**Background**

Teaching and clinic laboratories use a microscope stand with only a bare bracket under the lens. Users push the slide by hand and lose their place. They need a mechanical stage on its own stage plate: an attachment that holds a glass slide and moves it in two directions by knobs.

**Goals**

- Take slides of 75 to 76.2 x 25 to 26 x 1 to 1.2 mm, laid in from the front. The holder opens with one thumb at 5 N or less.
- Reach the whole slide length except a 20 mm label end, and the whole of a centred 22 mm cover slip from front to back.
- With the lens raised, bring the slide's back edge at least 12 mm in front of the light axis, to add a drop of liquid.
- Keep focus while scanning.
- Read position to 0.1 mm without electrics. Lost motion 0.2 mm at most; directions square within 0.5 degrees.
- Full travel in six knob turns or fewer, at 40 N mm or less. Hold position on a stand tilted 30 degrees.
- The moving unit lifts off without tools and returns within 0.2 mm.

**Constraints**

- The bracket's lip is 7.5 mm deep and 1.5 mm thick. Its two M2.5 screws are 24 mm apart, 15 mm in front of the light axis and 5 mm behind the lip's front edge. The slide lies 4 mm above the lip.
- Nothing may hang below the lip. The condenser needs a 13 mm opening, widening downwards at 45 degrees a side.
- A pillar 40 mm wide rises 52 mm behind the axis. The right hand stays on the focus.
- At most 18 mm above the slide's seat, 90 mm left of the axis, and 200 g.
- Survive 0.3 N m on a knob at its stop, 30 N down on a knob, and 30 N on the opening control.
- 5 to 40 °C; wiped with 70% ethanol.
- 1,500 a year, from a small precision machine shop without press tools or moulds. Assembly is by hand, with no hand-fitting of slideways.

**Design reasoning**

**Where the guides and knobs can go**

The slide stays in focus most simply if it lies on a fixed flat plate and is pushed about by its edges. The moving parts then only steer it. I set the arm and the fingers 0.2 mm above the plate, so that they do not rub in normal use and still meet the edge of a 1 mm slide.

A centred 22 mm cover slip on a 26 mm slide ends 24 mm from the back edge. With the 12 mm wanted in front of the axis, Y needs about 36 mm. I take 38. In X, a 76 mm slide less its label needs 56 mm, and I take 60.

The pillar blocks the middle of the back, the condenser fills the space below, and the slide comes in from the front. Coaxial knobs hanging under the plate would break the lip limit. So the Y guide stands behind and to the left, its inner side 24.3 mm from the axis, and both knobs point left. A foot 7.2 mm wide runs from the guide along the plate's back edge, 46.5 mm behind the axis, and clears the pillar.

Two M4 thumbscrews clamp the foot. Screws alone would let it shift in its clearance holes, so two 2 mm dowels, 23.5 mm apart, find a hole and a slot in the plate. With 0.03 mm of play, the foot can turn by 0.03/23.5 either way, which with the play itself is about 0.06 mm each way at the light axis.

**Five turns, not eighty**

Both knob axes lie along X. Y moves across them, so a pinion and rack suit it: 12 teeth of module 0.3 give 11.3 mm a turn, or 3.4 turns for the travel. A rack for X would need a bevel pair to turn the corner. A screw does not, but an M4 thread of 0.7 mm pitch would take 86 turns. I use nine starts at 45 degrees, with a lead of 12 mm: five turns.

Neither drive locks itself, so each needs drag. A spring in the knob, of 0.7 mm wire, 4 mm mean diameter and four coils, has a rate of about 9.3 N/mm. Squeezed 2.2 mm, it pulls a collar on the shaft against the bearing sleeve with 20 N, which also removes end play. With friction of 0.15 at mean radii of 1.85 mm on the collar and 2 mm under the spring, that is about 12 N mm. It holds about 6 N on either axis, while the whole stage weighs 1.7 N.

The shafts are tempered alloy steel in brass sleeves. The X screw lies inside the arm. Its follower is a separate brass block, because the channel it runs in must be closed at both ends to act as the stop. I run the dovetailed slider into the arm first, then drop the follower through a window in it. The X knob has a 20 mm neck so that the bar's end passes in front of the neck and stops 0.4 mm short of the grip.

Both ways are 60 degree dovetails, brass on anodised aluminium. Fitting each by hand is ruled out, so each has a loose brass gib, set by cone-point screws until the shake is gone.

**Holding glass by its edges**

Clips on top of the glass would sit where the lens goes. Instead the slide lies against a bar behind it and a fixed steel blade at its right end, and a sprung finger presses its free front corner. The finger's spring has a rate of about 35 N mm per radian. With 22 degrees of preload and about 35 degrees of opening on a 76 x 26 mm slide, it gives 35 N mm, or 1.6 N at the corner 22 mm away. Fully open at 52 degrees, the lever needs 45 N mm over 14 mm, or 3.2 N. A lug on the bracket stops the lever there, so a hard thumb does not twist the pivot.

**Making and building it**

Plate, foot, carriage, arm, bar and bracket are milled aluminium 6061. They come to about 116 g; in brass they would weigh three times that and break the mass limit alone. Milling asks for round inside corners and dovetails open at their ends. The bearing seats in arm and foot have a position tolerance of 0.04 mm from the guide faces, since neither tooth mesh can be adjusted.

The shafts are turned and hobbed, with journals thinner than the tooth roots so that the hob runs out. Thumbscrews and knobs are turned from ribbed rod. Fingers and lever are laser-cut steel; rules and verniers are laser-cut aluminium, engraved. Screws, washers, dowels, stop pin and knob pins are bought.

The Y unit starts with the foot: stop pin, dowels, end bush, pinion and sleeve. Then come rack, carriage, gib, scale and vernier, with the knob last. The X unit starts with the arm and its screw and knob, then slider, follower, bar, gib, fingers and rules. The arm goes up against a shoulder under the carriage, which squares it, and takes two M2.5 screws. The thumbscrews then fix everything to the plate.

**Forced knobs and leaning hands**

At 0.3 N m the X screw pushes with 0.3 x 2π/0.012 = 157 N, and the pinion with 0.3/0.0018 = 167 N. Each knob pin carries 300/2.97 = 101 N at each of two shear planes; the bought pin is rated at 700 N over both.

A hand pressing the X knob with 30 N acts 25.2 mm outside the sleeve. That puts 756 N mm into a 2.97 mm journal, or 294 MPa, well inside tempered alloy steel, which yields at 650 MPa or more.

With the carriage fully forward, only 18 mm of rack is left in the guide. The knob is then 44.6 mm in front of the guide and 32 mm outside it. One M1.6 rack screw sees about 30 x 44.6/14.5 + 30 x 32/8 = 210 N, or 170 MPa. That holds in a class 4.8 screw, whose proof stress is 310 MPa.

The clamp is closer. Finger torque of 150 N mm gives about 190 N a thumbscrew, and the pair resists 1,370 N mm about the foot's front edge against 1,340 applied. If the foot starts to lift, the arm lands on the plate after 0.2 mm.

**Against the brief**

- Slide sizes: met; 1.2 mm glass passes under the bracket with 0.25 mm to spare, and the open finger stands 3 mm clear of a 76.2 mm slide. Thumb force: met, 3.2 of 5 N.
- Slide length: met in travel; 19.5 mm at the label end is out of reach. Lens clearance is to be tested at the other end, where a wide lens with a short working distance can foul the pivot bracket, which must then be cut lower.
- Cover slip: partly missed. The front edge is only just within reach as drawn: the axis comes 24.2 mm from the slide's back edge, and a 26 mm slide needs 24. The 2.9 mm mounting holes alone can take up that 0.2 mm. With the plate's dowel and thumbscrew holes 0.5 mm further forward, it would stop 0.3 mm short. They must go 0.5 mm further back, which still leaves 13.3 mm for the drop of liquid. At the back edge the axis is 2 mm from a bar standing 10.2 mm over the plate, so a wide lens with a short working distance fouls it. The user must turn the slide end for end. A lower bar would mean a new arm and drive, so I ask the buyer whether that turn is acceptable.
- Slide forward: met, 13.8 mm. The bar passes under the lens. A plate that ended level with the lip's front edge would leave the slide's centre about 7 mm beyond it, and one as wide to the right as to the left would lose the centre beyond an X reading of 43. Opened there, the finger would let the glass tip off and break. So the plate reaches 10 mm further forward and 20 mm further right, 4 mm thick there, for about 22 g. That keeps the centre about 10 - 7 = 3 mm inside the front edge and 20 - (60 - 43) = 3 mm inside the right one, so the loose slide does not tip under its own weight.
- Focus: to be tested. The plate carries the slide's centre over the whole travel, so edge friction need not hold it level, but whether the finger's push leaves the slide flat on it must still be tried over the whole travel.
- Reading to 0.1 mm: met in Y wherever the slide is under the lens. In X it is met over the whole travel: at 60 the last vernier line stands at 60 + 10 x 0.9 = 69, so the rule runs on to 69, with its left screw beyond the last line. A rule that ended at 60 would leave some vernier lines without a partner above 51. The rules have no figures in the model yet, and need them.
- Lost motion: to be tested; I expect 0.12 mm in X and 0.09 mm in Y. Squareness: to be tested.
- Turns: met, 5.0 and 3.4. Torque: to be tested; about 12 N mm before grease and gibs. Holding at 30 degrees: met, 6 N against 1.7 N.
- Return after removal: met by the clearances drawn, about 0.12 of 0.2 mm from one extreme to the other. The plate's hole and slot still need a tolerance that keeps the play under 0.05 mm. Tool-free removal: to be tested at the left thumbscrew, whose head has the carriage 1.75 mm beside it and the pillar under 5.5 mm behind.
- Bracket, pillar and condenser: met, with the slide 5.5 - 1.5 = 4 mm above the lip, the guide 4.3 mm beside the pillar, a 15 mm opening and nothing below the lip.
- Height: met, 16.4 of 18 mm at the left thumbscrew. Left reach: met, about 80 of 90 mm at the lever. Right hand free: met, both knobs are on the left. Mass: met, about 176 of 200 g from the volumes.
- Loads: knob torque to be tested, since only a press fit holds the X sleeve against 157 N; its grip and the strength of the teeth must be worked out first. The 30 N press is to be tested at the clamp, where a 2% margin is too little and the foot must become wider, and the 30 N on the lever at its lug. The thin blades bear only about 5 N at their tips and are not handles.
- Ethanol and temperature: to be tested on the grease and coatings.
- Tooling: met, with no press tools or moulds, and gibs set by screws. Volume: not shown; 1,500 a year is 30 a week over 50 weeks, and the machining and assembly hours for that must be worked out.

The model that follows has no lower bar. I hold back its release until the buyer has accepted the turned slide and the other open points are settled.

design.py (build123d, millimetres) builds the pieces and their assembly, and ends with product, the parts list, where each made piece names the folder of its shop programs. Its other words: bodies: what moves as one, the first standing still; joins: how the copies of a body hold; joints: a tree, each at 0 in the pose drawn; holds_by: the pair that keeps a setting, or hand, or load; stops: copies that meet at the end of a range; couples: gears, screws, belts and cables; springs: their two ends; order: each copy with the way it comes from, and how far; show: about six seconds of the product at work; stands: false if it is held, hung or bolted down; mounted: what a wall, door or bench holds; comes_out: pulls right out; part_of: the larger machine; yearly: how many are made in a year; spec: the ratings, loads, sizes and flows of such a product; tolerances: datums, sizes and fits that matter, by piece. Part 1 of 2:

FILE: design.py
"""Attachable X-Y mechanical stage for a microscope, 60 x 38 mm travel, on its stage plate."""
from math import acos, asin, atan, cos, degrees, hypot, pi, radians, sin, tan

from build123d import *


UP, DOWN = (Align.CENTER, Align.CENTER, Align.MIN), (Align.CENTER, Align.CENTER, Align.MAX)
PLAY = 0.03  # running fits
SKIM = 0.2  # arm and fingers are set this far over the stage
LEAD_IN = 0.3
CORNER_R = 1.1  # milled corners
M1_6, M2, M2_5, M4 = 1.6, 2, 2.5, 4
PITCH = {M1_6: 0.35, M2: 0.4, M2_5: 0.45, M4: 0.7}
CLEARANCE = {M1_6: 1.8, M2: 2.4, M2_5: 2.9, M4: 4.5}  # ISO 273 holes
PAN_HEAD = {M1_6: (3.2, 1.3), M2: (4, 1.6), M2_5: (5, 2.1)}  # ISO 7045: across, high
HEAD_SEAT = {M1_6: 3.5, M2: 4.3, M2_5: 5.4}
SMALL_TAP, JOIN_TAP, TAP_ROOM = 2.5, 4.5, 1.6  # depths of blind threads, and pitches drilled beyond them

# Stage plate; x = 0 runs through the optical axis, and the slide's centre stays on the plate over the whole travel
PLATE_X, PLATE_ENDS, STAGE, PLATE_R, PLATE_Y = (-24.25, 44.25), (-43, 33.5), 5.5, 3, -8.7
LIGHT_D, LIGHT_Y, LIGHT_LAND = 15, -13, 0.4
REBATE_X, REBATE_Y, REBATE_H = 24.25, -25.5, 1.5  # thinner to the right of x, and from the lip's back edge forward
MOUNT_HOLES, MOUNT_SEAT = [(x, -28) for x in (-12, 12)], 2.3
DECK, SHOULDER = STAGE + 10.2, 0.5  # top of arm and bar; the carriage's shoulder squares the arm
BED = DECK - SHOULDER  # the carriage slides here

# Greased dovetails; cone-point screws set each gib until its way has no shake, and take up wear
FLANK, EASE = 60, (1.5, 0.15)  # the ends of each tongue are eased
SLOPE, DRILL_POINT = (1 / tan(radians(angle)) for angle in (FLANK, 118 / 2))
GIB_ROOM, GIB_T, GIB_EDGES, GIB_END = 1, 0.8, (-1.2, 0.6), 0.4  # a gib slides in freely and stands on its screws
GIB_SCREW_L, POINT_R, DIMPLE_D, DIMPLE_FLOOR = 2, 0.15, 1.7, 0.45

# Foot with Y guide
GUIDE_X, GUIDE_Y, GUIDE_W, GUIDE_L, GUIDE_H = -32.3, 17.6, 16, 43.4, BED - STAGE
FOOT_L, FOOT_W, FOOT_H, LEDGE_W, LEDGE_H, LEDGE_R = 48, 7.2, 5.6, 1.2, 2.5, 2
BOSS_W, BOSS_L = 3.2, 18
BOSS_X = GUIDE_X - GUIDE_W / 2 - BOSS_W
THUMB_X, THUMB_PITCH = -18.8, 34
THUMBS = [(x, GUIDE_Y + FOOT_W / 2) for x in (THUMB_X, THUMB_X + THUMB_PITCH)]
THUMB_D, THUMB_H, THUMB_L, THUMB_RIBS = 7.5, 10.3, 11, 28
THUMB_RELIEF, THUMB_POINT = (3, 2), 0.5
DOWELS, DOWEL_L, DOWEL_PROUD, DOWEL_SLOT = [(x, THUMBS[0][1]) for x in (-13.5, 10)], 6, 2.5, (3.5, 3)
Y_MOUTH, Y_WAY, Y_GIB_DEPTH, Y_GIB_SCREWS, KEY_HOLE = 5, 4.1, 1.8, (2, 17, 29, 41), 1.2

# Y carriage and rack
CARRIAGE_Y, CARRIAGE_L, CARRIAGE_T, NOSE, EDGE = 1.6, 66, 4.5, 1.5, 0.4
JOIN_HOLES, JOIN_SEAT = [(x, 7.6) for x in (-4.5, 4.5)], 1.8
RACK_Y, RACK_L, RACK_T, RACK_FLANK_H = 40.1, 55, 3.9, 2.8
RACK_HOLES, RACK_SEAT = [(0, y) for y in (-24, 0, 24)], 1.4
Y_RANGE = (-32, 6)
PIN_X, PIN_Y, PIN_D, PIN_L, PIN_PROUD = 5.9, 24, 2, 4, 1.5
GROOVE_W, GROOVE_H = 2.4, 1.8

# Drive shafts: each runs in a sleeve and an end bush, with its teeth clear of the bore
SHAFT_D, GEAR_D, BUSH_D, BORE_D, SEAT_D, PRESS = 3, 4.4, 4.6, 4.7, 4.8, 0.025
SLEEVE_D, SLEEVE_L, WASHER_D, WASHER_T = 6, 5.3, 7, 0.5
SPIGOT_L, THRUST_L, BUSH_L, TIP_L, SHAFT_IN_KNOB = 4, 0.8, 2, 2.7, 12
TEETH_AT = SPIGOT_L + THRUST_L  # from the housing's face
# A spring in the pinned knob holds the thrust collar on the sleeve with 20 N; under more, the knob lands on its washer
DRAG_WIRE, DRAG_D, DRAG_COILS, DRAG_FREE, DRAG_L, DRAG_ROOM_D, KNOB_FLOAT = 0.7, 4.7, 4, 7.8, 5.6, 5, 0.2
KNOB_GAP = SLEEVE_L + WASHER_T + KNOB_FLOAT  # housing to knob
SHAFT_L = TEETH_AT + KNOB_GAP + SHAFT_IN_KNOB
KNOB_D, KNOB_L, KNOB_RIBS, RIB_DEPTH = 11.5, 9, 44, 0.25
NECK_D, NECK_BLEND, X_NECK, Y_NECK = 7, 1, 20, 10.5
KNOB_BORE_L, CROSS_IN, CROSS_D, CROSS_L, CROSS_ANGLE = 13, 8.5, 1, 6, 125
MODULE, PRESSURE_ANGLE, BACKLASH = 0.3, 20, 0.05
TEETH, SHIFT, PINION_L, Y_BUSH_AT, PINION_BORE_L = 12, 0.4, 10, 15.5, 18
PINION_Z = BED - RACK_T + MODULE - MODULE * (TEETH / 2 + SHIFT)
Y_PER_TURN = pi * MODULE * TEETH
STARTS, HELIX, SCREW_L = 9, 45, 64.4
SCREW_PITCH = pi * MODULE / sin(radians(HELIX))
LEAD, SCREW_PITCH_R = STARTS * SCREW_PITCH, MODULE * STARTS / 2 / cos(radians(HELIX))

# X arm; y = 0 is its front face
ARM_X, ARM_L, ARM_W, ARM_H = -42, 72, 11.2, 10
ARM_Z, SCREW_Y, WAY_Z = DECK - ARM_H / 2, 5, DECK - 4.4
ARM_REBATE, ARM_MOUTH_L, X_BUSH_AT = (2.2, 3), 24, 69.7
X_MOUTH, X_WAY, X_GIB_DEPTH, X_GIB_SCREWS = 4.4, 2, 1.3, [3.5 + 13 * i for i in range(6)]
X_RANGE = (-19, 41)  # readings 0 to 60, all of the slide but its label
CHANNEL_W, CHANNEL_DEPTH = 3.8, 3.8

# X bar, slider and half nut
BAR_X0, BAR_X1, BAR_T, BAR_H, BAR_R = -48.6, 42, 3.5, 9.8, 0.6
SLIDER_X, BAR_SEAT = -5, 1.2
SLIDER_HOLES, NUT_HOLES = [(x, 0) for x in (-15.7, 15.7)], [(x, 0) for x in (-2.4, 2.4)]
SLIDER_ENDS, SLIDER_T, SLIDER_FLANK_H = (-38, 19), 1.9, 1.7  # 32 stays in the way at full travel
NECK_ROOM_END, NECK_ROOM_D, NECK_ROOM_H = -22, 8, 0.6
SUNK, COLLAR_D, COLLAR_SEAT = 0.7, 3.6, (3.8, 0.9)  # half nut and threaded collars reach into the bar
NUT_ENDS, NUT_W, NUT_TEETH_L, WINDOW_PLAY = (-13, 4.8), 3.4, 4.5, 0.05
NUT_T = SCREW_Y - SCREW_PITCH_R + MODULE

# Scales and verniers
SCALE_T, TICK_W, TICK_DEPTH, TICK_L, READ_GAP = 0.6, 0.15, 0.3, (1.2, 1.7, 2.1), 0.3
X_SCALE_X, X_SCALE_L, X_SCALE_HOLES = 0.5, 80, [(x, -BAR_T / 2) for x in (-37.9, 37.9)]
X_SCALE_END = 69  # the last vernier line stands here at a reading of 60
Y_SCALE_X, Y_SCALE_L, Y_SCALE_W = GUIDE_X - 6.1, 49.5, 4.8
Y_SCALE_HOLES = [(x, -Y_SCALE_W / 2) for x in (-22.2, 22.2)]
VERNIER_DIVISIONS, VERNIER_STEP, VERNIER_W = 10, 0.9, 5.4
X_VERNIER_X, X_VERNIER_L, X_VERNIER_HOLES = 11.5, 20, [(x, -3.1) for x in (-7.5, 7.5)]
Y_VERNIER_L, Y_VERNIER_H, Y_VERNIER_NOTCH, Y_VERNIER_SCREWS, BEND_R = 17.5, 13, 6.6, (-6, 6), 0.6
# The Y vernier stands over the pinion; its front line is the index, and stays on the rule from stop to stop
PINION_Y = RACK_Y + (sum(Y_RANGE) + VERNIER_DIVISIONS * VERNIER_STEP) / 2
Y_VERNIER_Z = BED + CARRIAGE_T + READ_GAP
Y_VERNIER_REACH = Y_SCALE_X - READ_GAP - BOSS_X

# Slide seat (bar and fixed blade) for ISO 8037-1 and 3 x 1 inch slides, 75 to 76.2 x 25 to 26 x 1 to 1.2
SEAT_X, FINGER_T, FINGER_BEND, FINGER_R = 38.5, 1.2, 1, 0.6
END_PLAY, SWING = 0.05, 52
HEADROOM = FINGER_T + END_PLAY  # the slide passes under the finger's tab and the pivot bracket
BLADE_L, TAB_L, TAB_H, RELIEF_W = 32, 11.6, 8.4, 1.2
BLADE_W, BEND_TOP = BAR_X1 - SEAT_X, FINGER_BEND + FINGER_T
FINGER_SCREWS, FINGER_SCREW_Z, LEVEL_SLOT = (33.8, 38.6), WAY_Z - STAGE - SKIM, (2.8, CLEARANCE[M2])

# Pivot bracket and spring finger, about the pivot
PIVOT_X, PIVOT_Y, PIVOT_L = -45.3, -8.6, 13.7
PIVOT_D, SQUARE = 3.5, 2.6
BRACKET_H, BRACKET_WALL, BRACKET_END, BRACKET_T, BRACKET_SEAT = 9.3, 3.8, 20.2, 2, 0.8
BRACKET_BACK, TOE_X, TOE_H = -BAR_T - PIVOT_Y, 7.1, 2.8
BRACKET_HOLES, BRACKET_ROUND = [(x, FINGER_SCREW_Z) for x in (9.6, 17.2)], 1
RAMP = [(2.9, BRACKET_H), (4.6, 5.6), (TOE_X, TOE_H)]
HEEL_X, HEEL_Y, POST_Y = (-1.6, 0.5), 4.6, 3.3  # the shut finger's heel rests on a post behind the pivot
FINGER_INNER = [(6.9, -2.5), (15.3, -10.6), (30.9, -18.4)]
FINGER_OUTER = [(29.7, -21.7), (10.4, -13.9), (-2.5, -2.3)]
LEVER_Z = BRACKET_H + END_PLAY
LEVER_L, LEVER_W, LEVER_HUB, LEVER_BLEND, LEVER_ANGLE = 16, 4.3, 3.9, 3, 200
BLEND_AT = LEVER_HUB + LEVER_BLEND
BLEND_ANGLE = degrees(asin((LEVER_HUB - LEVER_W - LEVER_BLEND) / BLEND_AT))
LUG_H, LUG_GAP = 1.2, 0.3
RIVET_D, TENON_L, STUD_RELIEF = 4, 1, (1.5, 1)
CAP_D, CAP_H, CAP_SLOT, CAP_ANGLE = 6, 3, (1, 0.9), -12
WIRE, COIL_R, COIL_PITCH, COILS, COIL_Z = 0.7, 2.25, 0.75, 4.875, 6.5
LEG_L, LEG_BEND, LEG_RUN, LEG_DROP, PRELOAD = 4.7, 1.2, 0.1, 1.4, 22
POCKET_D, POCKET_Z, LEG_SLOT = 6, 7, 2
LEG_SLOT_X, LEG_SLOT_L, LEG_HOLE = COIL_R + (WIRE - LEG_SLOT) / 2, BRACKET_BACK, WIRE + 0.1
LAND_L, NOTCH_D, NOTCH_AT = 1.2, 3, (3.1, 1.2)  # the pivot's second journal, below the spring


def polar(r, angle):
    return Vector(r, 0).rotate(Axis.Z, angle)


def span(x0, x1, y0, y1, radius=0):
    """A rectangle between four limits, as a face."""
    with BuildSketch(mode=Mode.PRIVATE) as sketch:
        with Locations(((x0 + x1) / 2, (y0 + y1) / 2)):
            Rectangle(x1 - x0, y1 - y0)
        if radius:
            fillet(sketch.vertices(), radius)
    return sketch.face()


def flank(mouth, depth):
    """Half the width of a dovetail at this depth."""
    return mouth / 2 + depth * SLOPE


def way(mouth, depth):
    """Corners of a dovetail way that widens from v = 0, with room for the gib on its -u side."""
    return [(mouth / 2, 0), (flank(mouth, depth), depth), (-flank(mouth, depth) - GIB_ROOM, depth), (-mouth / 2 - GIB_ROOM, 0)]


def tongue_outline(start, end, half):
    run, drop = EASE
    side = [(start, drop - half), (start + run, -half), (end - run, -half), (end, drop - half)]
    return Face(Wire.make_polygon(side + [(x, -y) for x, y in reversed(side)]))


def tongue(ends, mouth, flank_h, height):
    """A dovetail along x that widens from z = 0 and runs straight on after its flanks."""
    wide = Pos(0, 0, flank_h) * tongue_outline(*ends, flank(mouth, flank_h))
    with BuildPart(mode=Mode.PRIVATE) as strip:
        loft([tongue_outline(*ends, mouth / 2), wide], ruled=True)
        extrude(wide, height - flank_h)
    return strip.part


def tapped(d, depth):
    """A blind tapped hole below z = 0, with its tap drill."""
    with BuildPart(mode=Mode.PRIVATE) as hole:
        for across, deep in ((d, depth), (d - PITCH[d], depth + TAP_ROOM * PITCH[d])):
            Cylinder(across / 2, deep, align=DOWN)
    return hole.part


def turned(steps, ends=(0, 0)):
    """A round piece along z from (diameter, from, to) steps, with chamfered ends."""
    with BuildPart(mode=Mode.PRIVATE) as piece:
        with BuildSketch(Plane.XZ):
            Polygon((0, steps[0][1]), *[(d / 2, z) for d, *zs in steps for z in zs], (0, steps[-1][2]), align=None)
        revolve(axis=Axis.Z)
        for end, size in zip((0, -1), ends):
            if size:
                chamfer(piece.faces().sort_by(Axis.Z)[end].edges(), size)
    return piece.part


def helix(lead, length, radius):
    """A right-hand helix up the z axis, in lengths of about half a turn."""
    with BuildLine(mode=Mode.PRIVATE):
        whole, parts = Helix(lead, length, radius).edge(), round(2 * length / lead)
    return Wire([whole.trim(i / parts, (i + 1) / parts) for i in range(parts)])


def ribbed(d, ribs):
    return [tuple(polar(d / 2 - RIB_DEPTH * (i % 2), 180 * i / ribs))[:2] for i in range(2 * ribs)]


def ticks(divisions, step):
    """Place and length of each tick of a rule that is centred on x = 0."""
    return [((i - divisions / 2) * -step, TICK_L[(i % 5 == 0) + (i % 10 == 0)]) for i in range(divisions + 1)]


def tick_marks(marks):
    with BuildSketch(Plane.XY.offset(SCALE_T), mode=Mode.PRIVATE) as lines:
        for x, length in marks:
            with Locations((x, -length / 2)):
                Rectangle(TICK_W, length)
    return lines.sketch


# Ticks, and hole patterns that two pieces share
X_TICKS, Y_TICKS = ticks(X_SCALE_END, 1), ticks(Y_RANGE[1] - Y_RANGE[0], 1)
VERNIER_TICKS = ticks(VERNIER_DIVISIONS, VERNIER_STEP)
PLATE_THUMBS, PLATE_DOWELS = ([(x, y - PLATE_Y) for x, y in holes] for holes in (THUMBS, DOWELS))
FOOT_THUMBS, FOOT_DOWELS = ([(x - GUIDE_X, y - GUIDE_Y) for x, y in holes] for holes in (THUMBS, DOWELS))
FOOT_GIB_HOLES = [(-GUIDE_W / 2, y, GUIDE_H - Y_GIB_DEPTH) for y in Y_GIB_SCREWS]
ARM_GIB_HOLES = [(x, X_GIB_DEPTH, -ARM_H / 2) for x in X_GIB_SCREWS]
KEY_HOLE_AT = (PINION_Y - GUIDE_Y - Y_GIB_SCREWS[1], BED - Y_GIB_DEPTH - PINION_Z)
BOSS_FACE = Plane((BOSS_X - GUIDE_X, PINION_Y - GUIDE_Y, PINION_Z - STAGE), x_dir=(0, 1, 0), z_dir=(-1, 0, 0))
CARRIAGE_SCALE_HOLES = [(Y_SCALE_X - GUIDE_X - v, RACK_Y - CARRIAGE_Y + u) for u, v in Y_SCALE_HOLES]
CARRIAGE_RACK_HOLES = [(x, RACK_Y - CARRIAGE_Y + y) for x, y in RACK_HOLES]
ARM_JOIN_HOLES = [(GUIDE_X + x - ARM_X, CARRIAGE_Y + y) for x, y in JOIN_HOLES]
ARM_VERNIER_HOLES = [(X_VERNIER_X - ARM_X + x, READ_GAP - y) for x, y in X_VERNIER_HOLES]
BAR_SLIDER_HOLES, BAR_NUT_HOLES = ([(SLIDER_X + x, WAY_Z - DECK) for x, _ in holes] for holes in (SLIDER_HOLES, NUT_HOLES))
BAR_FINGER_HOLES = [(x, WAY_Z - DECK) for x in (*FINGER_SCREWS, *(PIVOT_X + x for x, _ in BRACKET_HOLES))]
BAR_SCALE_HOLES = [(X_SCALE_X + x, y) for x, y in X_SCALE_HOLES]
CROSS_Z, CROSS_WAY = -(TEETH_AT + KNOB_GAP + CROSS_IN), polar(1, CROSS_ANGLE)
LEG_AT = Vector(COIL_R, -LEG_RUN - LEG_BEND).rotate(Axis.Z, -360 * COILS)


def plate_outline():
    return span(*PLATE_X, *PLATE_ENDS, PLATE_R)


def dowel_slot():
    """One dowel of the foot finds a hole in the plate, the other this slot."""
    with BuildSketch(Plane.XY.offset(STAGE), mode=Mode.PRIVATE) as slot, Locations(PLATE_DOWELS[1]):
        SlotOverall(DOWEL_SLOT[0], PIN_D + PLAY)
    return slot.sketch.face()


def make_stage_plate():
    with BuildPart() as plate:
        extrude(plate_outline(), STAGE)
        chamfer(plate.edges().group_by(Axis.Z)[-1], LEAD_IN)
        with BuildSketch():
            add(span(*PLATE_X, PLATE_ENDS[0], REBATE_Y))
            add(span(REBATE_X, PLATE_X[1], *PLATE_ENDS))
        extrude(amount=REBATE_H, mode=Mode.SUBTRACT)
        with Locations((0, LIGHT_Y)):
            Hole(LIGHT_D / 2)
            cone = STAGE - LIGHT_LAND  # room for the condenser
            Cone(LIGHT_D / 2 + cone, LIGHT_D / 2, cone, align=UP, mode=Mode.SUBTRACT)
        with Locations(Plane.XY.offset(STAGE)):
            with Locations(MOUNT_HOLES):
                CounterBoreHole(CLEARANCE[M2_5] / 2, HEAD_SEAT[M2_5] / 2, MOUNT_SEAT)
            with Locations(PLATE_THUMBS):
                Hole(M4 / 2)
            with Locations(PLATE_DOWELS[0]):
                Hole((PIN_D + PLAY) / 2)
        extrude(dowel_slot(), -DOWEL_SLOT[1], mode=Mode.SUBTRACT)
    return plate.part


def foot_outline():
    with BuildSketch(mode=Mode.PRIVATE) as outline:
        add(span(-GUIDE_W / 2, GUIDE_W / 2, 0, GUIDE_L))
        add(span(0, FOOT_L, 0, FOOT_W))
        add(span(BOSS_FACE.origin.X, 0, BOSS_FACE.origin.Y - BOSS_L / 2, BOSS_FACE.origin.Y + BOSS_L / 2))
        inside = outline.vertices().filter_by(lambda v: abs(abs(v.X) - GUIDE_W / 2) < PLAY and 0 < v.Y < GUIDE_L)
        fillet(inside, 2 * CORNER_R)
        with Locations((FOOT_L, FOOT_W / 2)):
            Circle(FOOT_W / 2)
    return outline.face()


def make_foot():
    with BuildPart() as foot:
        extrude(foot_outline(), GUIDE_H)
        with Locations((GUIDE_W / 2, 0, FOOT_H)):
            Box(FOOT_L, GUIDE_L, GUIDE_H, align=Align.MIN, mode=Mode.SUBTRACT)
        with BuildSketch(Plane.XY.offset(LEDGE_H)):  # above the ledge the thumbscrew holes are open to the front
            add(span(GUIDE_W / 2, FOOT_L + FOOT_W, -FOOT_W, LEDGE_W, LEDGE_R))
            for x, y in FOOT_THUMBS:
                add(span(x - CLEARANCE[M4] / 2, x + CLEARANCE[M4] / 2, 0, y))
        extrude(amount=FOOT_H, mode=Mode.SUBTRACT)
        with BuildSketch(Plane((0, 0, GUIDE_H), x_dir=(1, 0, 0), z_dir=(0, 1, 0))):
            Polygon(way(Y_MOUTH, Y_WAY), align=None)
        extrude(amount=GUIDE_L, mode=Mode.SUBTRACT)
        with Locations(FOOT_THUMBS):
            Hole(CLEARANCE[M4] / 2)
        with Locations(FOOT_DOWELS):
            Hole(PIN_D / 2, DOWEL_L - DOWEL_PROUD + 0.5)
        with Locations((PIN_X, PIN_Y - GUIDE_Y, GUIDE_H)):
            Hole(PIN_D / 2, PIN_L - PIN_PROUD)
        with Locations(BOSS_FACE):
            for d, depth in ((SEAT_D, TEETH_AT), (BORE_D, Y_BUSH_AT), (BUSH_D, PINION_BORE_L)):
                Hole(d / 2, depth)
            with Locations([(u, 0) for u in Y_VERNIER_SCREWS]):
                add(tapped(M1_6, SMALL_TAP), mode=Mode.SUBTRACT)
        with Locations([Plane(at, z_dir=(-1, 0, 0)) for at in FOOT_GIB_HOLES]):
            Hole(M1_6 / 2, GUIDE_W / 2)
        with Locations(Plane(FOOT_GIB_HOLES[1], z_dir=(-1, 0, 0))):
            Cylinder(CLEARANCE[M1_6] / 2, BOSS_W, align=UP, mode=Mode.SUBTRACT)
    return foot.part


def gib_section():
    """Corners (y, z) of the bevelled strip; the screws stand along z, and z = 0 is the sliding face above them."""
    front, back = GIB_EDGES
    return [(y, -y * SLOPE - below) for y, below in ((front, 0), (front, GIB_T), (back, GIB_T), (back, 0))]


def make_gib(start, end, screws):
    with BuildPart() as gib:
        with BuildSketch(Plane.YZ.offset(start + GIB_END)):
            Polygon(gib_section(), align=None)
        extrude(amount=end - start - 2 * GIB_END)
        with Locations([(x, 0, -DIMPLE_FLOOR - DIMPLE_D / 2 * DRILL_POINT) for x in screws]):
            Cone(DIMPLE_D / 2, 0, DIMPLE_D / 2 * DRILL_POINT, align=UP, mode=Mode.SUBTRACT)
            Cylinder(DIMPLE_D / 2, GIB_T, align=DOWN, mode=Mode.SUBTRACT)
    return gib.part


def make_x_gib():
    return make_gib(0, ARM_L, X_GIB_SCREWS)


def make_y_gib():
    return make_gib(-GUIDE_L, 0, [-y for y in Y_GIB_SCREWS])


def make_thumbscrew():
    relief_d, relief_l = THUMB_RELIEF
    with BuildPart() as screw:
        add(turned([(M4, -THUMB_L, -relief_l), (relief_d, -relief_l, 0), (THUMB_D, 0, THUMB_H)], (THUMB_POINT, EDGE)))
        with BuildSketch():
            Polygon(ribbed(THUMB_D, THUMB_RIBS), align=None)
        extrude(amount=THUMB_L, both=True, mode=Mode.INTERSECT)
    return screw.part


def carriage_outline():
    return span(-GUIDE_W / 2, GUIDE_W / 2, 0, CARRIAGE_L, CORNER_R)


def stop_groove():
    """The stop pin meets its ends."""
    with BuildSketch(mode=Mode.PRIVATE) as groove:
        with Locations((PIN_X, PIN_Y - CARRIAGE_Y - sum(Y_RANGE) / 2)):
            SlotOverall(Y_RANGE[1] - Y_RANGE[0] + PIN_D, GROOVE_W, rotation=90)
    return groove.face()


def make_y_carriage():
    with BuildPart() as carriage:
        extrude(carriage_outline(), CARRIAGE_T)
        chamfer(carriage.edges().group_by(Axis.Z)[-1], EDGE)
        with BuildSketch(Plane.YZ):
            Polygon((0, CARRIAGE_T - NOSE), (NOSE, CARRIAGE_T), (0, CARRIAGE_T), align=None)
        extrude(amount=GUIDE_W, both=True, mode=Mode.SUBTRACT)
        extrude(span(-GUIDE_W, GUIDE_W, 0, ARM_W - CARRIAGE_Y), SHOULDER, mode=Mode.SUBTRACT)
        extrude(stop_groove(), GROOVE_H, mode=Mode.SUBTRACT)
        with Locations(Plane.XY.offset(CARRIAGE_T)):
            with Locations(JOIN_HOLES):
                CounterBoreHole(CLEARANCE[M2_5] / 2, HEAD_SEAT[M2_5] / 2, JOIN_SEAT)
            with Locations(CARRIAGE_RACK_HOLES):
                CounterBoreHole(CLEARANCE[M1_6] / 2, HEAD_SEAT[M1_6] / 2, RACK_SEAT)
            with Locations(CARRIAGE_SCALE_HOLES):
                Hole(M1_6 / 2)
    return carriage.part


def rack_gap():
    """Corners of the gap between two rack teeth; v runs from the tips to the root."""
    slope = tan(radians(PRESSURE_ANGLE))
    half = pi * MODULE / 4 + BACKLASH / 2
    side = [(half + MODULE * slope, 0), (half - 1.25 * MODULE * slope, 2.25 * MODULE)]
    return side + [(-u, v) for u, v in reversed(side)]


def make_y_rack():
    # Rack and dovetail in one
    pitch = pi * MODULE
    with BuildPart() as rack:
        add(tongue((-RACK_L / 2, RACK_L / 2), Y_MOUTH, RACK_FLANK_H, RACK_T), rotation=(180, 0, 90))
        with BuildSketch(Plane((0, (PINION_Y - RACK_Y) % pitch, -RACK_T), x_dir=(0, 1, 0), z_dir=(1, 0, 0))):
            with GridLocations(pitch, 0, 2 * int(RACK_L / 2 / pitch) + 3, 1):
                Polygon(rack_gap(), align=None)
        extrude(amount=GUIDE_W, both=True, mode=Mode.SUBTRACT)
        with Locations(RACK_HOLES):
            Hole(M1_6 / 2)
    return rack.part


def toothed(count, shift=0, helix_angle=0):
    """The section of a hobbed involute gear; the backlash is in its rack."""
    skew = cos(radians(helix_angle))
    alpha, pitch_r = atan(tan(radians(PRESSURE_ANGLE)) / skew), MODULE * count / 2 / skew
    half_tooth = (pi / 2 + 2 * shift * tan(radians(PRESSURE_ANGLE))) / count

    def involute(r):
        angle = acos(min(1, pitch_r * cos(alpha) / r))
        return r, degrees(half_tooth + tan(alpha) - alpha - tan(angle) + angle)

    side = [involute(r) for r in (pitch_r + (shift - 1) * MODULE, pitch_r + shift * MODULE, GEAR_D / 2)]
    (foot, foot_angle), _, (tip, tip_angle) = side
    root, step = foot - MODULE / 4, 360 / count
    with BuildSketch(mode=Mode.PRIVATE) as wheel:
        with BuildLine():
            for a in (step * i for i in range(count)):
                ThreePointArc([polar(r, a - half) for r, half in side])
                CenterArc((0, 0), tip, a - tip_angle, 2 * tip_angle)
                ThreePointArc([polar(r, a + half) for r, half in side])
                ThreePointArc(polar(foot, a + foot_angle), polar(root, a + step / 2), polar(foot, a + step - foot_angle))
        make_face()
    return wheel.face()


def drive_shaft(teeth_l):
    """Both journals, the seat of the thrust collar and the hole for the knob's pin; the teeth start at z = 0."""
    journal = SHAFT_D - PLAY
    with BuildPart(mode=Mode.PRIVATE) as shaft:
        add(turned([(journal, -SHAFT_L, -THRUST_L), (SHAFT_D + PRESS, -THRUST_L, 0), (journal, 0, teeth_l + TIP_L)], (LEAD_IN, LEAD_IN)))
        with Locations(Plane((0, 0, CROSS_Z), z_dir=CROSS_WAY)):
            Hole(CROSS_D / 2)
    return shaft.part


def make_y_pinion():
    with BuildPart() as pinion:
        add(drive_shaft(PINION_L))
        extrude(toothed(TEETH, SHIFT), PINION_L)
    return pinion.part


def make_lead_screw():
    """A hobbed right-hand involute worm, which bears along whole lines on the half nut's slanted teeth."""
    with BuildPart() as screw:
        sweep(toothed(STARTS, helix_angle=HELIX), helix(LEAD, SCREW_L, SHAFT_D / 2), is_frenet=True)
        add(drive_shaft(SCREW_L))
    return screw.part


def make_ring(bore, d, length, ends=(0, 0)):
    with BuildPart() as ring:
        add(turned([(d, 0, length)], ends))
        Hole(bore / 2)
    return ring.part


def make_thrust_collar():
    return make_ring(SHAFT_D, GEAR_D, THRUST_L)


def make_end_bush():
    return make_ring(SHAFT_D, BUSH_D + PRESS, BUSH_L, (0, LEAD_IN))


def make_drag_spring():
    return make_ring(DRAG_D - 2 * DRAG_WIRE, DRAG_D, DRAG_L)


def make_bearing_sleeve():
    with BuildPart() as sleeve:
        add(turned([(SLEEVE_D, -SLEEVE_L, 0), (SEAT_D + PRESS, 0, SPIGOT_L)], (0, LEAD_IN)))
        Hole(SHAFT_D / 2)
    return sleeve.part


def make_knob(neck):
    """z = 0 is the end of the neck."""
    with BuildPart() as knob:
        add(turned([(KNOB_D, -neck - KNOB_L, -neck), (NECK_D, -neck, 0)], (EDGE, LEAD_IN)))
        root, rim = knob.edges().filter_by(GeomType.CIRCLE).filter_by_position(Axis.Z, -neck - PLAY, -neck + PLAY).sort_by(SortBy.RADIUS)
        fillet(root, NECK_BLEND)
        chamfer(rim, EDGE)
        with BuildSketch():
            Polygon(ribbed(KNOB_D, KNOB_RIBS), align=None)
        extrude(amount=-neck - KNOB_L, mode=Mode.INTERSECT)
        Hole(SHAFT_D / 2, KNOB_BORE_L)
        Hole(DRAG_ROOM_D / 2, DRAG_L - KNOB_FLOAT)
        with Locations(Plane((0, 0, -CROSS_IN), z_dir=CROSS_WAY)):
            Hole(CROSS_D / 2)
    return knob.part


def make_x_knob():
    return make_knob(X_NECK)


def make_y_knob():
    return make_knob(Y_NECK)


def arm_section():
    """Corners (y, z) about the height of the lead screw."""
    w, h = ARM_REBATE
    top = ARM_H / 2
    return [(0, -top), (ARM_W - w, -top), (ARM_W - w, h - top), (ARM_W, h - top), (ARM_W, top), (0, top)]


def nut_channel():
    """The half nut reaches the screw through it, and stops at its ends."""
    start = Pos(SLIDER_X + NUT_ENDS[0] - ARM_X, WAY_Z - ARM_Z)
    return Plane.XZ * start * span(X_RANGE[0], NUT_TEETH_L + X_RANGE[1], -CHANNEL_W / 2, CHANNEL_W / 2, CORNER_R)


def make_x_arm():
    with BuildPart() as arm:
        with BuildSketch(Plane.YZ):
            Polygon(arm_section(), align=None)
            Polygon([(v, WAY_Z - ARM_Z + u) for u, v in reversed(way(X_MOUTH, X_WAY))], align=None, mode=Mode.SUBTRACT)
        extrude(amount=ARM_L)
        with Locations(Plane((0, SCREW_Y, 0), z_dir=(-1, 0, 0))):
            for d, depth in ((SEAT_D, TEETH_AT), (BORE_D, ARM_L - ARM_MOUTH_L), (BUSH_D, ARM_L)):
                Hole(d / 2, depth)
        extrude(nut_channel(), -CHANNEL_DEPTH, mode=Mode.SUBTRACT)
        with Locations([Plane(at, z_dir=(0, 0, -1)) for at in ARM_GIB_HOLES]):
            add(tapped(M1_6, SMALL_TAP), mode=Mode.SUBTRACT)
        with Locations(Plane.XY.offset(ARM_H / 2)):
            with Locations(ARM_JOIN_HOLES):
                add(tapped(M2_5, JOIN_TAP), mode=Mode.SUBTRACT)
            with Locations(ARM_VERNIER_HOLES):
                Hole(M1_6 / 2, ARM_H / 2)
    return arm.part


def bar_outline():
    return Plane.XZ * span(BAR_X0, BAR_X1, -BAR_H, 0, BAR_R)


def nut_outline(end=NUT_ENDS[1], play=0):
    return span(NUT_ENDS[0] - play, end + play, -NUT_W / 2 - play, NUT_W / 2 + play, CORNER_R + play)


def nut_pocket():
    return Plane.XZ * Pos(SLIDER_X, WAY_Z - DECK) * nut_outline(play=WINDOW_PLAY)


def make_x_bar():
    with BuildPart() as bar:
        extrude(bar_outline(), BAR_T)
        extrude(nut_pocket(), SUNK, mode=Mode.SUBTRACT)
        with BuildSketch(Plane.XZ), Locations(BAR_SLIDER_HOLES):
            Circle(COLLAR_SEAT[0] / 2)
        extrude(amount=COLLAR_SEAT[1], mode=Mode.SUBTRACT)
        with Locations(Plane.XZ.offset(BAR_T)):
            with Locations(BAR_SLIDER_HOLES + BAR_NUT_HOLES):
                CounterBoreHole(CLEARANCE[M2] / 2, HEAD_SEAT[M2] / 2, BAR_SEAT)
            with Locations(BAR_FINGER_HOLES):
                Hole(M2 / 2)
        with Locations(BAR_SCALE_HOLES):
            add(tapped(M1_6, SMALL_TAP), mode=Mode.SUBTRACT)
    return bar.part


NECK_ROOM_AT = Vector(NECK_ROOM_END, WAY_Z - ARM_Z, SLIDER_T - NECK_ROOM_H + NECK_ROOM_D / 2)
NUT_GAP_X = NUT_ENDS[0] + (ARM_X + TEETH_AT + 0.75 * LEAD - (WAY_Z - ARM_Z) / tan(radians(HELIX)) - SLIDER_X - NUT_ENDS[0]) % SCREW_PITCH


def make_x_slider():
    # Dovetail with a window for the half nut, and a flute by which it passes the knob's neck; z = 0 is the bar's back
    with BuildPart() as slider:
        add(tongue(SLIDER_ENDS, X_MOUTH, SLIDER_FLANK_H, SLIDER_T))
        extrude(nut_outline(play=WINDOW_PLAY), SLIDER_T, mode=Mode.SUBTRACT)
        with Locations(Plane(NECK_ROOM_AT, x_dir=(0, 0, 1), z_dir=(-1, 0, 0))):
            Cylinder(NECK_ROOM_D / 2, -SLIDER_ENDS[0], align=UP, mode=Mode.SUBTRACT)
            Sphere(NECK_ROOM_D / 2, mode=Mode.SUBTRACT)
        with Locations(SLIDER_HOLES):
            Cylinder(COLLAR_D / 2, SUNK, align=DOWN)
            Hole(M2 / 2)
    return slider.part


def make_half_nut():
    # A short rack whose teeth slant at the screw's lead angle; z = 0 is the bar's back
    with BuildPart() as nut:
        extrude(Pos(0, 0, -SUNK) * nut_outline(), SUNK + SLIDER_T)
        extrude(nut_outline(NUT_ENDS[0] + NUT_TEETH_L), NUT_T)
        across = [Plane((NUT_GAP_X + i * SCREW_PITCH, 0, NUT_T), x_dir=polar(1, HELIX - 90), z_dir=polar(1, HELIX))
                  for i in range(-2, 6)]
        with BuildSketch(*across):
            Polygon(rack_gap(), align=None)
        extrude(amount=NUT_W, both=True, mode=Mode.SUBTRACT)
        with Locations(NUT_HOLES):
            Hole(M2 / 2)
    return nut.part


def rule_outline(length, width, holes):
    """A strip whose reading edge is y = 0."""
    with BuildSketch(mode=Mode.PRIVATE) as outline:
        add(span(-length / 2, length / 2, -width, 0, LEAD_IN))
        with Locations(holes):
            Circle(CLEARANCE[M1_6] / 2, mode=Mode.SUBTRACT)
    return outline.face()


def make_rule(outline, marks):
    with BuildPart() as rule:
        extrude(outline, SCALE_T)
        extrude(tick_marks(marks), -TICK_DEPTH, mode=Mode.SUBTRACT)
    return rule.part


def make_x_scale():
    return make_rule(rule_outline(X_SCALE_L, BAR_T, X_SCALE_HOLES), X_TICKS)


def make_y_scale():
    return make_rule(rule_outline(Y_SCALE_L, Y_SCALE_W, Y_SCALE_HOLES), Y_TICKS)


def make_x_vernier():
    return make_rule(rule_outline(X_VERNIER_L, VERNIER_W, X_VERNIER_HOLES), VERNIER_TICKS)


def make_y_vernier():
    inner, outer = -Y_VERNIER_REACH, -Y_VERNIER_REACH - SCALE_T
    bottom, axis = SCALE_T - Y_VERNIER_H, PINION_Z - Y_VERNIER_Z
    with BuildPart() as vernier:
        with BuildSketch(Plane.YZ) as section:
            Polygon((0, 0), (0, SCALE_T), (outer, SCALE_T), (outer, bottom), (inner, bottom), (inner, 0), align=None)
            fillet(section.vertices().sort_by_distance((inner, 0))[0], BEND_R)
            fillet(section.vertices().sort_by_distance((outer, SCALE_T))[0], BEND_R + SCALE_T)
        extrude(amount=Y_VERNIER_L / 2, both=True)
        with BuildSketch(Plane.XZ):  # its leg straddles the sleeve, and lets a key through to a gib screw
            SlotCenterPoint((0, bottom), (0, axis), Y_VERNIER_NOTCH)
            with Locations([(u, axis) for u in Y_VERNIER_SCREWS]):
                Circle(CLEARANCE[M1_6] / 2)
            with Locations((0, axis)), Locations(KEY_HOLE_AT):
                Circle(KEY_HOLE / 2)
        extrude(amount=-outer, mode=Mode.SUBTRACT)
        extrude(tick_marks(VERNIER_TICKS), -TICK_DEPTH, mode=Mode.SUBTRACT)
    return vernier.part


def finger_tab():
    """The upright part of the fixed finger, with its levelling slots; x = 0 is the slide's end."""
    with BuildSketch(mode=Mode.PRIVATE) as tab:
        add(span(BLADE_W - TAB_L, BLADE_W, HEADROOM, TAB_H, FINGER_R))
        add(span(-RELIEF_W, BLADE_W, 0, BEND_TOP), mode=Mode.SUBTRACT)
        with Locations((-RELIEF_W / 2, BEND_TOP)):  # bend relief
            Circle(RELIEF_W / 2, mode=Mode.SUBTRACT)
        with Locations([(x - SEAT_X, FINGER_SCREW_Z) for x in FINGER_SCREWS]):
            SlotOverall(*LEVEL_SLOT, rotation=90, mode=Mode.SUBTRACT)
    return tab.face()


def make_fixed_finger():
    with BuildPart() as finger:
        with BuildSketch(Plane.YZ):
            with Locations((-BEND_TOP, BEND_TOP)):
                Circle(BEND_TOP)
                Circle(FINGER_BEND, mode=Mode.SUBTRACT)
            add(span(-BEND_TOP, 0, 0, BEND_TOP), mode=Mode.INTERSECT)
            add(span(-BLADE_L, -BEND_TOP, 0, FINGER_T))
        extrude(amount=BLADE_W)
        fillet(finger.edges().filter_by(Axis.Z).group_by(Axis.Y)[0], FINGER_R)
        extrude(Plane.XZ * finger_tab(), FINGER_T)
    return finger.part


def bracket_outline(height=BRACKET_H):
    return Plane.XZ.offset(-BRACKET_BACK) * span(-BRACKET_WALL, BRACKET_END, 0, height)


def bracket_block():
    """The pivot block from the front; its ramp clears the objectives."""
    with BuildSketch(Plane.XZ.offset(-BRACKET_BACK), mode=Mode.PRIVATE) as block:
        with BuildLine():
            ThreePointArc(RAMP)
            Polyline(RAMP[2], (TOE_X, 0), (-BRACKET_WALL, 0), (-BRACKET_WALL, BRACKET_H), RAMP[0])
        make_face()
    return block.sketch.face()


def stop_post():
    return span(-BRACKET_WALL, HEEL_X[0], POST_Y, BRACKET_BACK)


def lever_lug():
    # The open lever lies against it, so the thumb's force does not twist the pivot
    with BuildSketch(Plane.XY.offset(BRACKET_H), mode=Mode.PRIVATE) as lug:
        with Locations(polar(BLEND_AT, LEVER_ANGLE + BLEND_ANGLE - SWING)):
            Circle(LEVER_BLEND)
        add(span(-BRACKET_WALL, 0, 0, BRACKET_BACK), mode=Mode.INTERSECT)
        Circle(LEVER_HUB + LUG_GAP, mode=Mode.SUBTRACT)
    return lug.sketch.face()


def make_pivot_bracket():
    with BuildPart() as bracket:
        extrude(bracket_block(), BRACKET_BACK + BRACKET_WALL)
        fillet(bracket.edges().filter_by(Axis.Z).sort_by_distance((-BRACKET_WALL, -BRACKET_WALL))[0], BRACKET_ROUND)
        extrude(bracket_outline(), BRACKET_T)
        extrude(lever_lug(), LUG_H)
        with BuildSketch():
            add(span(-BRACKET_WALL, BRACKET_END, -BRACKET_WALL, BRACKET_BACK))
            add(stop_post(), mode=Mode.SUBTRACT)
        extrude(amount=HEADROOM, mode=Mode.SUBTRACT)
        Hole(PIVOT_D / 2)
        Hole(POCKET_D / 2, POCKET_Z)
        with BuildSketch(), Locations((LEG_SLOT_X, LEG_SLOT_L / 2)):
            SlotCenterToCenter(LEG_SLOT_L, LEG_SLOT, rotation=90)
        extrude(amount=POCKET_Z, mode=Mode.SUBTRACT)
        with Locations(Plane.XZ.offset(BRACKET_T - BRACKET_BACK)), Locations(BRACKET_HOLES):
            Hole(CLEARANCE[M2] / 2)
            Hole(HEAD_SEAT[M2] / 2, BRACKET_SEAT)
    return bracket.part


def finger_outline():
    hub = hypot(*FINGER_OUTER[2])
    heel = polar(hub, degrees(acos(HEEL_X[0] / hub)))
    with BuildSketch(mode=Mode.PRIVATE) as outline:
        with BuildLine():
            Polyline(heel, *[(x, HEEL_Y) for x in HEEL_X], FINGER_INNER[0])
            ThreePointArc(FINGER_INNER)
            Line(FINGER_INNER[2], FINGER_OUTER[0])
            ThreePointArc(FINGER_OUTER)
            ThreePointArc(FINGER_OUTER[2], (-hub, 0), heel)
        make_face()
        fillet(outline.vertices().sort_by(Axis.X)[-2:], CORNER_R)
        Circle(SQUARE / 2, mode=Mode.SUBTRACT)
    return outline.face()


def make_curved_finger():
    with BuildPart() as finger:
        extrude(finger_outline(), FINGER_T)
        with Locations(Rot(180, 0, 0)):
            CounterSinkHole(SQUARE / 2, RIVET_D / 2, counter_sink_angle=90)
        Box(SQUARE, SQUARE, FINGER_T, align=UP, mode=Mode.SUBTRACT)
        with Locations(LEG_AT):
            Hole(LEG_HOLE / 2)
    return finger.part


def lever_outline():
    with BuildSketch(mode=Mode.PRIVATE) as outline:
        Circle(LEVER_HUB)
        add(span(0, LEVER_L - LEVER_W / 2, LEVER_HUB - LEVER_W, LEVER_HUB))
        fillet(outline.vertices().sort_by_distance((LEVER_HUB, LEVER_HUB - LEVER_W))[0], LEVER_BLEND)
        with Locations((LEVER_L - LEVER_W / 2, LEVER_HUB - LEVER_W / 2)):
            Circle(LEVER_W / 2)
        Circle(SQUARE / 2, mode=Mode.SUBTRACT)
    return outline.face()


def make_thumb_lever():
    with BuildPart() as lever:
        extrude(lever_outline(), FINGER_T)
        Box(SQUARE, SQUARE, FINGER_T, rotation=(0, 0, -LEVER_ANGLE), align=UP, mode=Mode.SUBTRACT)
    return lever.part


def pivot_blank(tail=0):
    """The pivot, squared at both ends, before its tail is riveted into the finger."""
    shoulder = LEVER_Z + TENON_L
    relief_d, relief_l = STUD_RELIEF
    with BuildPart(mode=Mode.PRIVATE) as pivot:
        add(turned([(PIVOT_D - PLAY, -tail, FINGER_T), (POCKET_D - PLAY, FINGER_T, FINGER_T + LAND_L),
                    (PIVOT_D - PLAY, FINGER_T + LAND_L, shoulder), (relief_d, shoulder, shoulder + relief_l),
                    (M2, shoulder + relief_l, PIVOT_L)], (0, LEAD_IN)))
        with Locations(NOTCH_AT):  # the spring's leg passes here
            Hole(NOTCH_D / 2)
        for z, align in ((FINGER_T, DOWN), (LEVER_Z, UP)):
            with Locations((0, 0, z)), PolarLocations((SQUARE - PLAY + PIVOT_D) / 2, 4):
                Box(PIVOT_D, PIVOT_D, PIVOT_D, align=align, mode=Mode.SUBTRACT)
    return pivot.part


def make_pivot():
    with BuildPart() as pivot:
        add(pivot_blank())
        Cone(RIVET_D / 2, 0, RIVET_D / 2, align=UP)
    return pivot.part


def make_pivot_nut():
    with BuildPart() as nut:
        add(turned([(CAP_D, 0, CAP_H)], (0, LEAD_IN)))
        Hole(M2 / 2)
        with Locations((0, 0, CAP_H)):
            Box(CAP_D, *CAP_SLOT, align=DOWN, mode=Mode.SUBTRACT)
    return nut.part


def spring_wire():
    # A straight leg in the bracket, the coils, and a leg bent down into the finger
    with BuildLine(mode=Mode.PRIVATE) as wire:
        coil = helix(COIL_PITCH, COILS * COIL_PITCH, COIL_R).rotate(Axis.X, 180).translate((0, 0, COIL_Z))
        Line(coil @ 0 + (0, LEG_L), coil @ 0)
        add(coil)
        knee = LEG_AT + (0, 0, (coil @ 1).Z)
        FilletPolyline(coil @ 1, knee, knee - (0, 0, LEG_BEND + LEG_DROP), radius=LEG_BEND)
    return wire.wire()


def make_finger_spring():
    wire = spring_wire()
    with BuildPart() as spring:
        with BuildSketch(Plane(wire @ 0, z_dir=wire % 0)):
            Circle(WIRE / 2)
        sweep(path=wire)
    return spring.part


def make_pan_screw(d, length):
    across, high = PAN_HEAD[d]
    with BuildPart() as screw:
        with BuildSketch(Plane.XZ):
            with BuildLine():
                Polyline((0.3 * across, high), (0, high), (0, -length), (0.38 * d, -length), (d / 2, 0.12 * d - length),
                         (d / 2, 0), (across / 2, 0), (across / 2, 0.45 * high))
                RadiusArc((0.3 * across, high), (across / 2, 0.45 * high), 0.8 * high)
            make_face()
        revolve(axis=Axis.Z)
        with BuildSketch(Plane.XZ, Plane.YZ):
            Polygon((0, 0.1 * high), (0.3 * across, high), (-0.3 * across, high), align=None)
        extrude(amount=0.12 * d, both=True, mode=Mode.SUBTRACT)
    return screw.part


def make_gib_screw():
    """z = 0 is the apex of its 120 degree point."""
    end = -POINT_R * SLOPE - GIB_SCREW_L
    with BuildPart() as screw:
        with BuildSketch(Plane.XZ):
            Polygon((0, end), (M1_6 / 2, end), *[(r, -r * SLOPE) for r in (M1_6 / 2, POINT_R)], (0, -POINT_R * SLOPE), align=None)
        revolve(axis=Axis.Z)
        with BuildSketch(Plane.XY.offset(end)):
            RegularPolygon(0.7 / 2, 6, major_radius=False)
        extrude(amount=0.7, mode=Mode.SUBTRACT)
    return screw.part


def make_pin(length):
    return turned([(PIN_D, 0, length)], (0.2, 0.2))

if __name__ == "__main__":
    x_drive = Location((ARM_X, SCREW_Y, ARM_Z), (0, 90, 0))
    y_drive = Location((BOSS_X, PINION_Y, PINION_Z), (0, 90, 0))
    drives = (x_drive, y_drive)
    cross = Plane((0, 0, -CROSS_IN), z_dir=CROSS_WAY).offset(-CROSS_L / 2).location
    carriage, rack = Pos(GUIDE_X, CARRIAGE_Y, BED), Pos(GUIDE_X, RACK_Y, BED)
    x_gib = Pos(ARM_X, X_GIB_DEPTH, WAY_Z - flank(X_MOUTH, X_GIB_DEPTH))
    y_gib = Plane((GUIDE_X - flank(Y_MOUTH, Y_GIB_DEPTH), GUIDE_Y, BED - Y_GIB_DEPTH), x_dir=(0, -1, 0), z_dir=(1, 0, 0)).location
    bar_face = Location((0, -BAR_T, DECK), (90, 0, 0))
    bar_back = Location((SLIDER_X, 0, WAY_Z), (-90, 0, 0))
    pivot = Pos(PIVOT_X, PIVOT_Y, STAGE + SKIM)
    x_scale = Pos(X_SCALE_X, 0, DECK)
    x_vernier = Location((X_VERNIER_X, READ_GAP, DECK), (0, 0, 180))
    y_scale = Location((Y_SCALE_X, RACK_Y, BED + CARRIAGE_T), (0, 0, 90))
    y_vernier = Location((Y_SCALE_X - READ_GAP, PINION_Y, Y_VERNIER_Z), (0, 0, -90))
    rules = ((x_scale, X_SCALE_HOLES), (x_vernier, X_VERNIER_HOLES), (y_scale, Y_SCALE_HOLES))
    thumbscrew, sleeve, bush, collar = make_thumbscrew(), make_bearing_sleeve(), make_end_bush(), make_thrust_collar()
    washer, drag_spring, dowel = make_ring(SHAFT_D + 0.2, WASHER_D, WASHER_T), make_drag_spring(), make_pin(DOWEL_L)
    knob_pin, gib_screw = make_ring(0.6 * CROSS_D, CROSS_D, CROSS_L, (0.1, 0.1)), make_gib_screw()
    scale_screw, rack_screw = make_pan_screw(M1_6, 2.5), make_pan_screw(M1_6, 6)
    bar_screw, arm_screw = make_pan_screw(M2, 4), make_pan_screw(M2_5, 6)
    assembly = Compound(children=[
        Pos(0, PLATE_Y, 0) * make_stage_plate(),  # Stage plate-1
        Pos(GUIDE_X, GUIDE_Y, STAGE) * make_foot(),  # Foot-1
        *[Pos(x, y, STAGE - DOWEL_PROUD) * dowel for x, y in DOWELS],  # Dowel
        Pos(*THUMBS[0], STAGE + FOOT_H) * make_ring(M4 + 2 * PLAY, WASHER_D, WASHER_T),  # Thumbscrew washer-1
        Pos(*THUMBS[0], STAGE + FOOT_H + WASHER_T) * thumbscrew,  # Thumbscrew-1
        Pos(*THUMBS[1], STAGE + FOOT_H) * thumbscrew,  # Thumbscrew-2
        Pos(GUIDE_X + PIN_X, PIN_Y, BED + PIN_PROUD - PIN_L) * make_pin(PIN_L),  # Stop pin-1
        carriage * make_y_carriage(),  # Y carriage-1
        rack * make_y_rack(),  # Y rack-1
        y_gib * make_y_gib(),  # Y gib-1
        y_drive * Pos(0, 0, TEETH_AT) * make_y_pinion(),  # Y pinion-1
        y_drive * Pos(0, 0, -KNOB_GAP) * make_y_knob(),  # Y knob-1
        Pos(ARM_X, 0, ARM_Z) * make_x_arm(),  # X arm-1
        x_gib * make_x_gib(),  # X gib-1
        *[x_gib * Pos(x, 0, -DIMPLE_FLOOR) * gib_screw for x in X_GIB_SCREWS],  # Gib screw, thread lock
        *[y_gib * Pos(-y, 0, -DIMPLE_FLOOR) * gib_screw for y in Y_GIB_SCREWS],  # Gib screw, thread lock
        x_drive * Pos(0, 0, TEETH_AT) * make_lead_screw(),  # Lead screw-1
        x_drive * Pos(0, 0, -KNOB_GAP) * make_x_knob(),  # X knob-1
        *[drive * sleeve for drive in drives],  # Bearing sleeve
        x_drive * Location((0, 0, X_BUSH_AT + BUSH_L), (180, 0, 0)) * bush,  # End bush-1
        y_drive * Pos(0, 0, Y_BUSH_AT) * bush,  # End bush-2
        *[drive * Pos(0, 0, SPIGOT_L) * collar for drive in drives],  # Thrust collar
        *[drive * Pos(0, 0, -SLEEVE_L - WASHER_T) * washer for drive in drives],  # Thrust washer
        *[drive * Pos(0, 0, -SLEEVE_L - WASHER_T - DRAG_L) * drag_spring for drive in drives],  # Drag spring
        *[drive * Pos(0, 0, -KNOB_GAP) * cross * knob_pin for drive in drives],  # Knob pin
        Pos(0, 0, DECK) * make_x_bar(),  # X bar-1
        bar_back * make_x_slider(),  # X slider-1
        bar_back * make_half_nut(),  # Half nut-1
        Pos(SEAT_X, -BAR_T, STAGE + SKIM) * make_fixed_finger(),  # Fixed finger-1
        pivot * make_pivot_bracket(),  # Pivot bracket-1
        pivot * make_curved_finger(),  # Curved finger-1
        pivot * make_pivot(),  # Pivot-1
        pivot * make_finger_spring(),  # Finger spring-1
        pivot * Location((0, 0, LEVER_Z), (0, 0, LEVER_ANGLE)) * make_thumb_lever(),  # Thumb lever-1
        pivot * Location((0, 0, LEVER_Z + FINGER_T), (0, 0, CAP_ANGLE)) * make_pivot_nut(),  # Pivot nut, thread lock-1
        x_scale * make_x_scale(),  # X scale-1
        x_vernier * make_x_vernier(),  # X vernier-1
        y_scale * make_y_scale(),  # Y scale-1
        y_vernier * make_y_vernier(),  # Y vernier-1
        *[rule * Pos(x, y, SCALE_T) * scale_screw for rule, holes in rules for x, y in holes],  # Scale screw
        *[y_drive * Location((0, u, -SCALE_T), (180, 0, 0)) * scale_screw for u in Y_VERNIER_SCREWS],  # Scale screw
        *[rack * Pos(x, y, CARRIAGE_T - RACK_SEAT) * rack_screw for x, y in RACK_HOLES],  # Rack screw
        *[carriage * Pos(x, y, CARRIAGE_T - JOIN_SEAT) * arm_screw for x, y in JOIN_HOLES],  # Arm screw
        *[bar_face * Pos(x, z, -BAR_SEAT) * bar_screw for x, z in BAR_SLIDER_HOLES + BAR_NUT_HOLES],  # Bar screw
        *[bar_face * Pos(x, z, FINGER_T) * bar_screw for x, z in BAR_FINGER_HOLES],  # Bar screw
    ])


def made(name, material, finish, **more):
    return {name: {"folder": name.split(",")[0].lower().replace(" ", "_"), "material": material, "finish": finish, **more}}


def thread(male, d, at, z0, z1):
    return {"male": male, "d": d, "pitch": PITCH[d], "from": [*at, z0], "to": [*at, z1]}


def copies(name, *numbers):
    return [f"{name}-{n}" for n in numbers]


def put(names, way=None, travel=20):
    return {"put": [names] if isinstance(names, str) else names, **({"from": way, "travel": travel} if way else {})}


def drive_steps(n, shaft):
    return [{"group": f"shaft {n}", "steps": [put(shaft), put(f"Thrust collar-{n}", LEFT, 30)]},
            put(f"@shaft {n}", LEFT, 80), put(f"Bearing sleeve-{n}", LEFT, 30)]


def knob_steps(n, knob):
    return [put(f"Thrust washer-{n}", LEFT), put(f"Drag spring-{n}", LEFT), put(knob, LEFT),
            put(f"Knob pin-{n}", CROSS_WAY.rotate(Axis.Y, 90), 8)]


LEFT, RIGHT, FRONT, BACK, BELOW, ABOVE = [-1, 0, 0], [1, 0, 0], [0, -1, 0], [0, 1, 0], [0, 0, -1], [0, 0, 1]
ALUMINIUM, SHEET, BRASS = "aluminium 6061-T6", "aluminium 5052-H32", "brass C360"
STEEL = "alloy steel 42CrMo4"  # bar as sold, quenched and tempered; it runs in grease
STRIP = "structural steel S355"
BLACK = "black anodised"
SEAT_FIT = {"size": "H6", "position": 0.04}
X_GIB_SET, Y_GIB_SET = copies("Gib screw, thread lock", *range(1, 7)), copies("Gib screw, thread lock", *range(7, 11))
X_TURN = [x * -360 / LEAD for x in reversed(X_RANGE)]
Y_TURN = [y * -360 / Y_PER_TURN for y in reversed(Y_RANGE)]
X_GRIP = [ARM_X - KNOB_GAP - X_NECK - KNOB_L / 2, SCREW_Y, ARM_Z]
Y_GRIP = [BOSS_X - KNOB_GAP - Y_NECK - KNOB_L / 2, PINION_Y, PINION_Z]
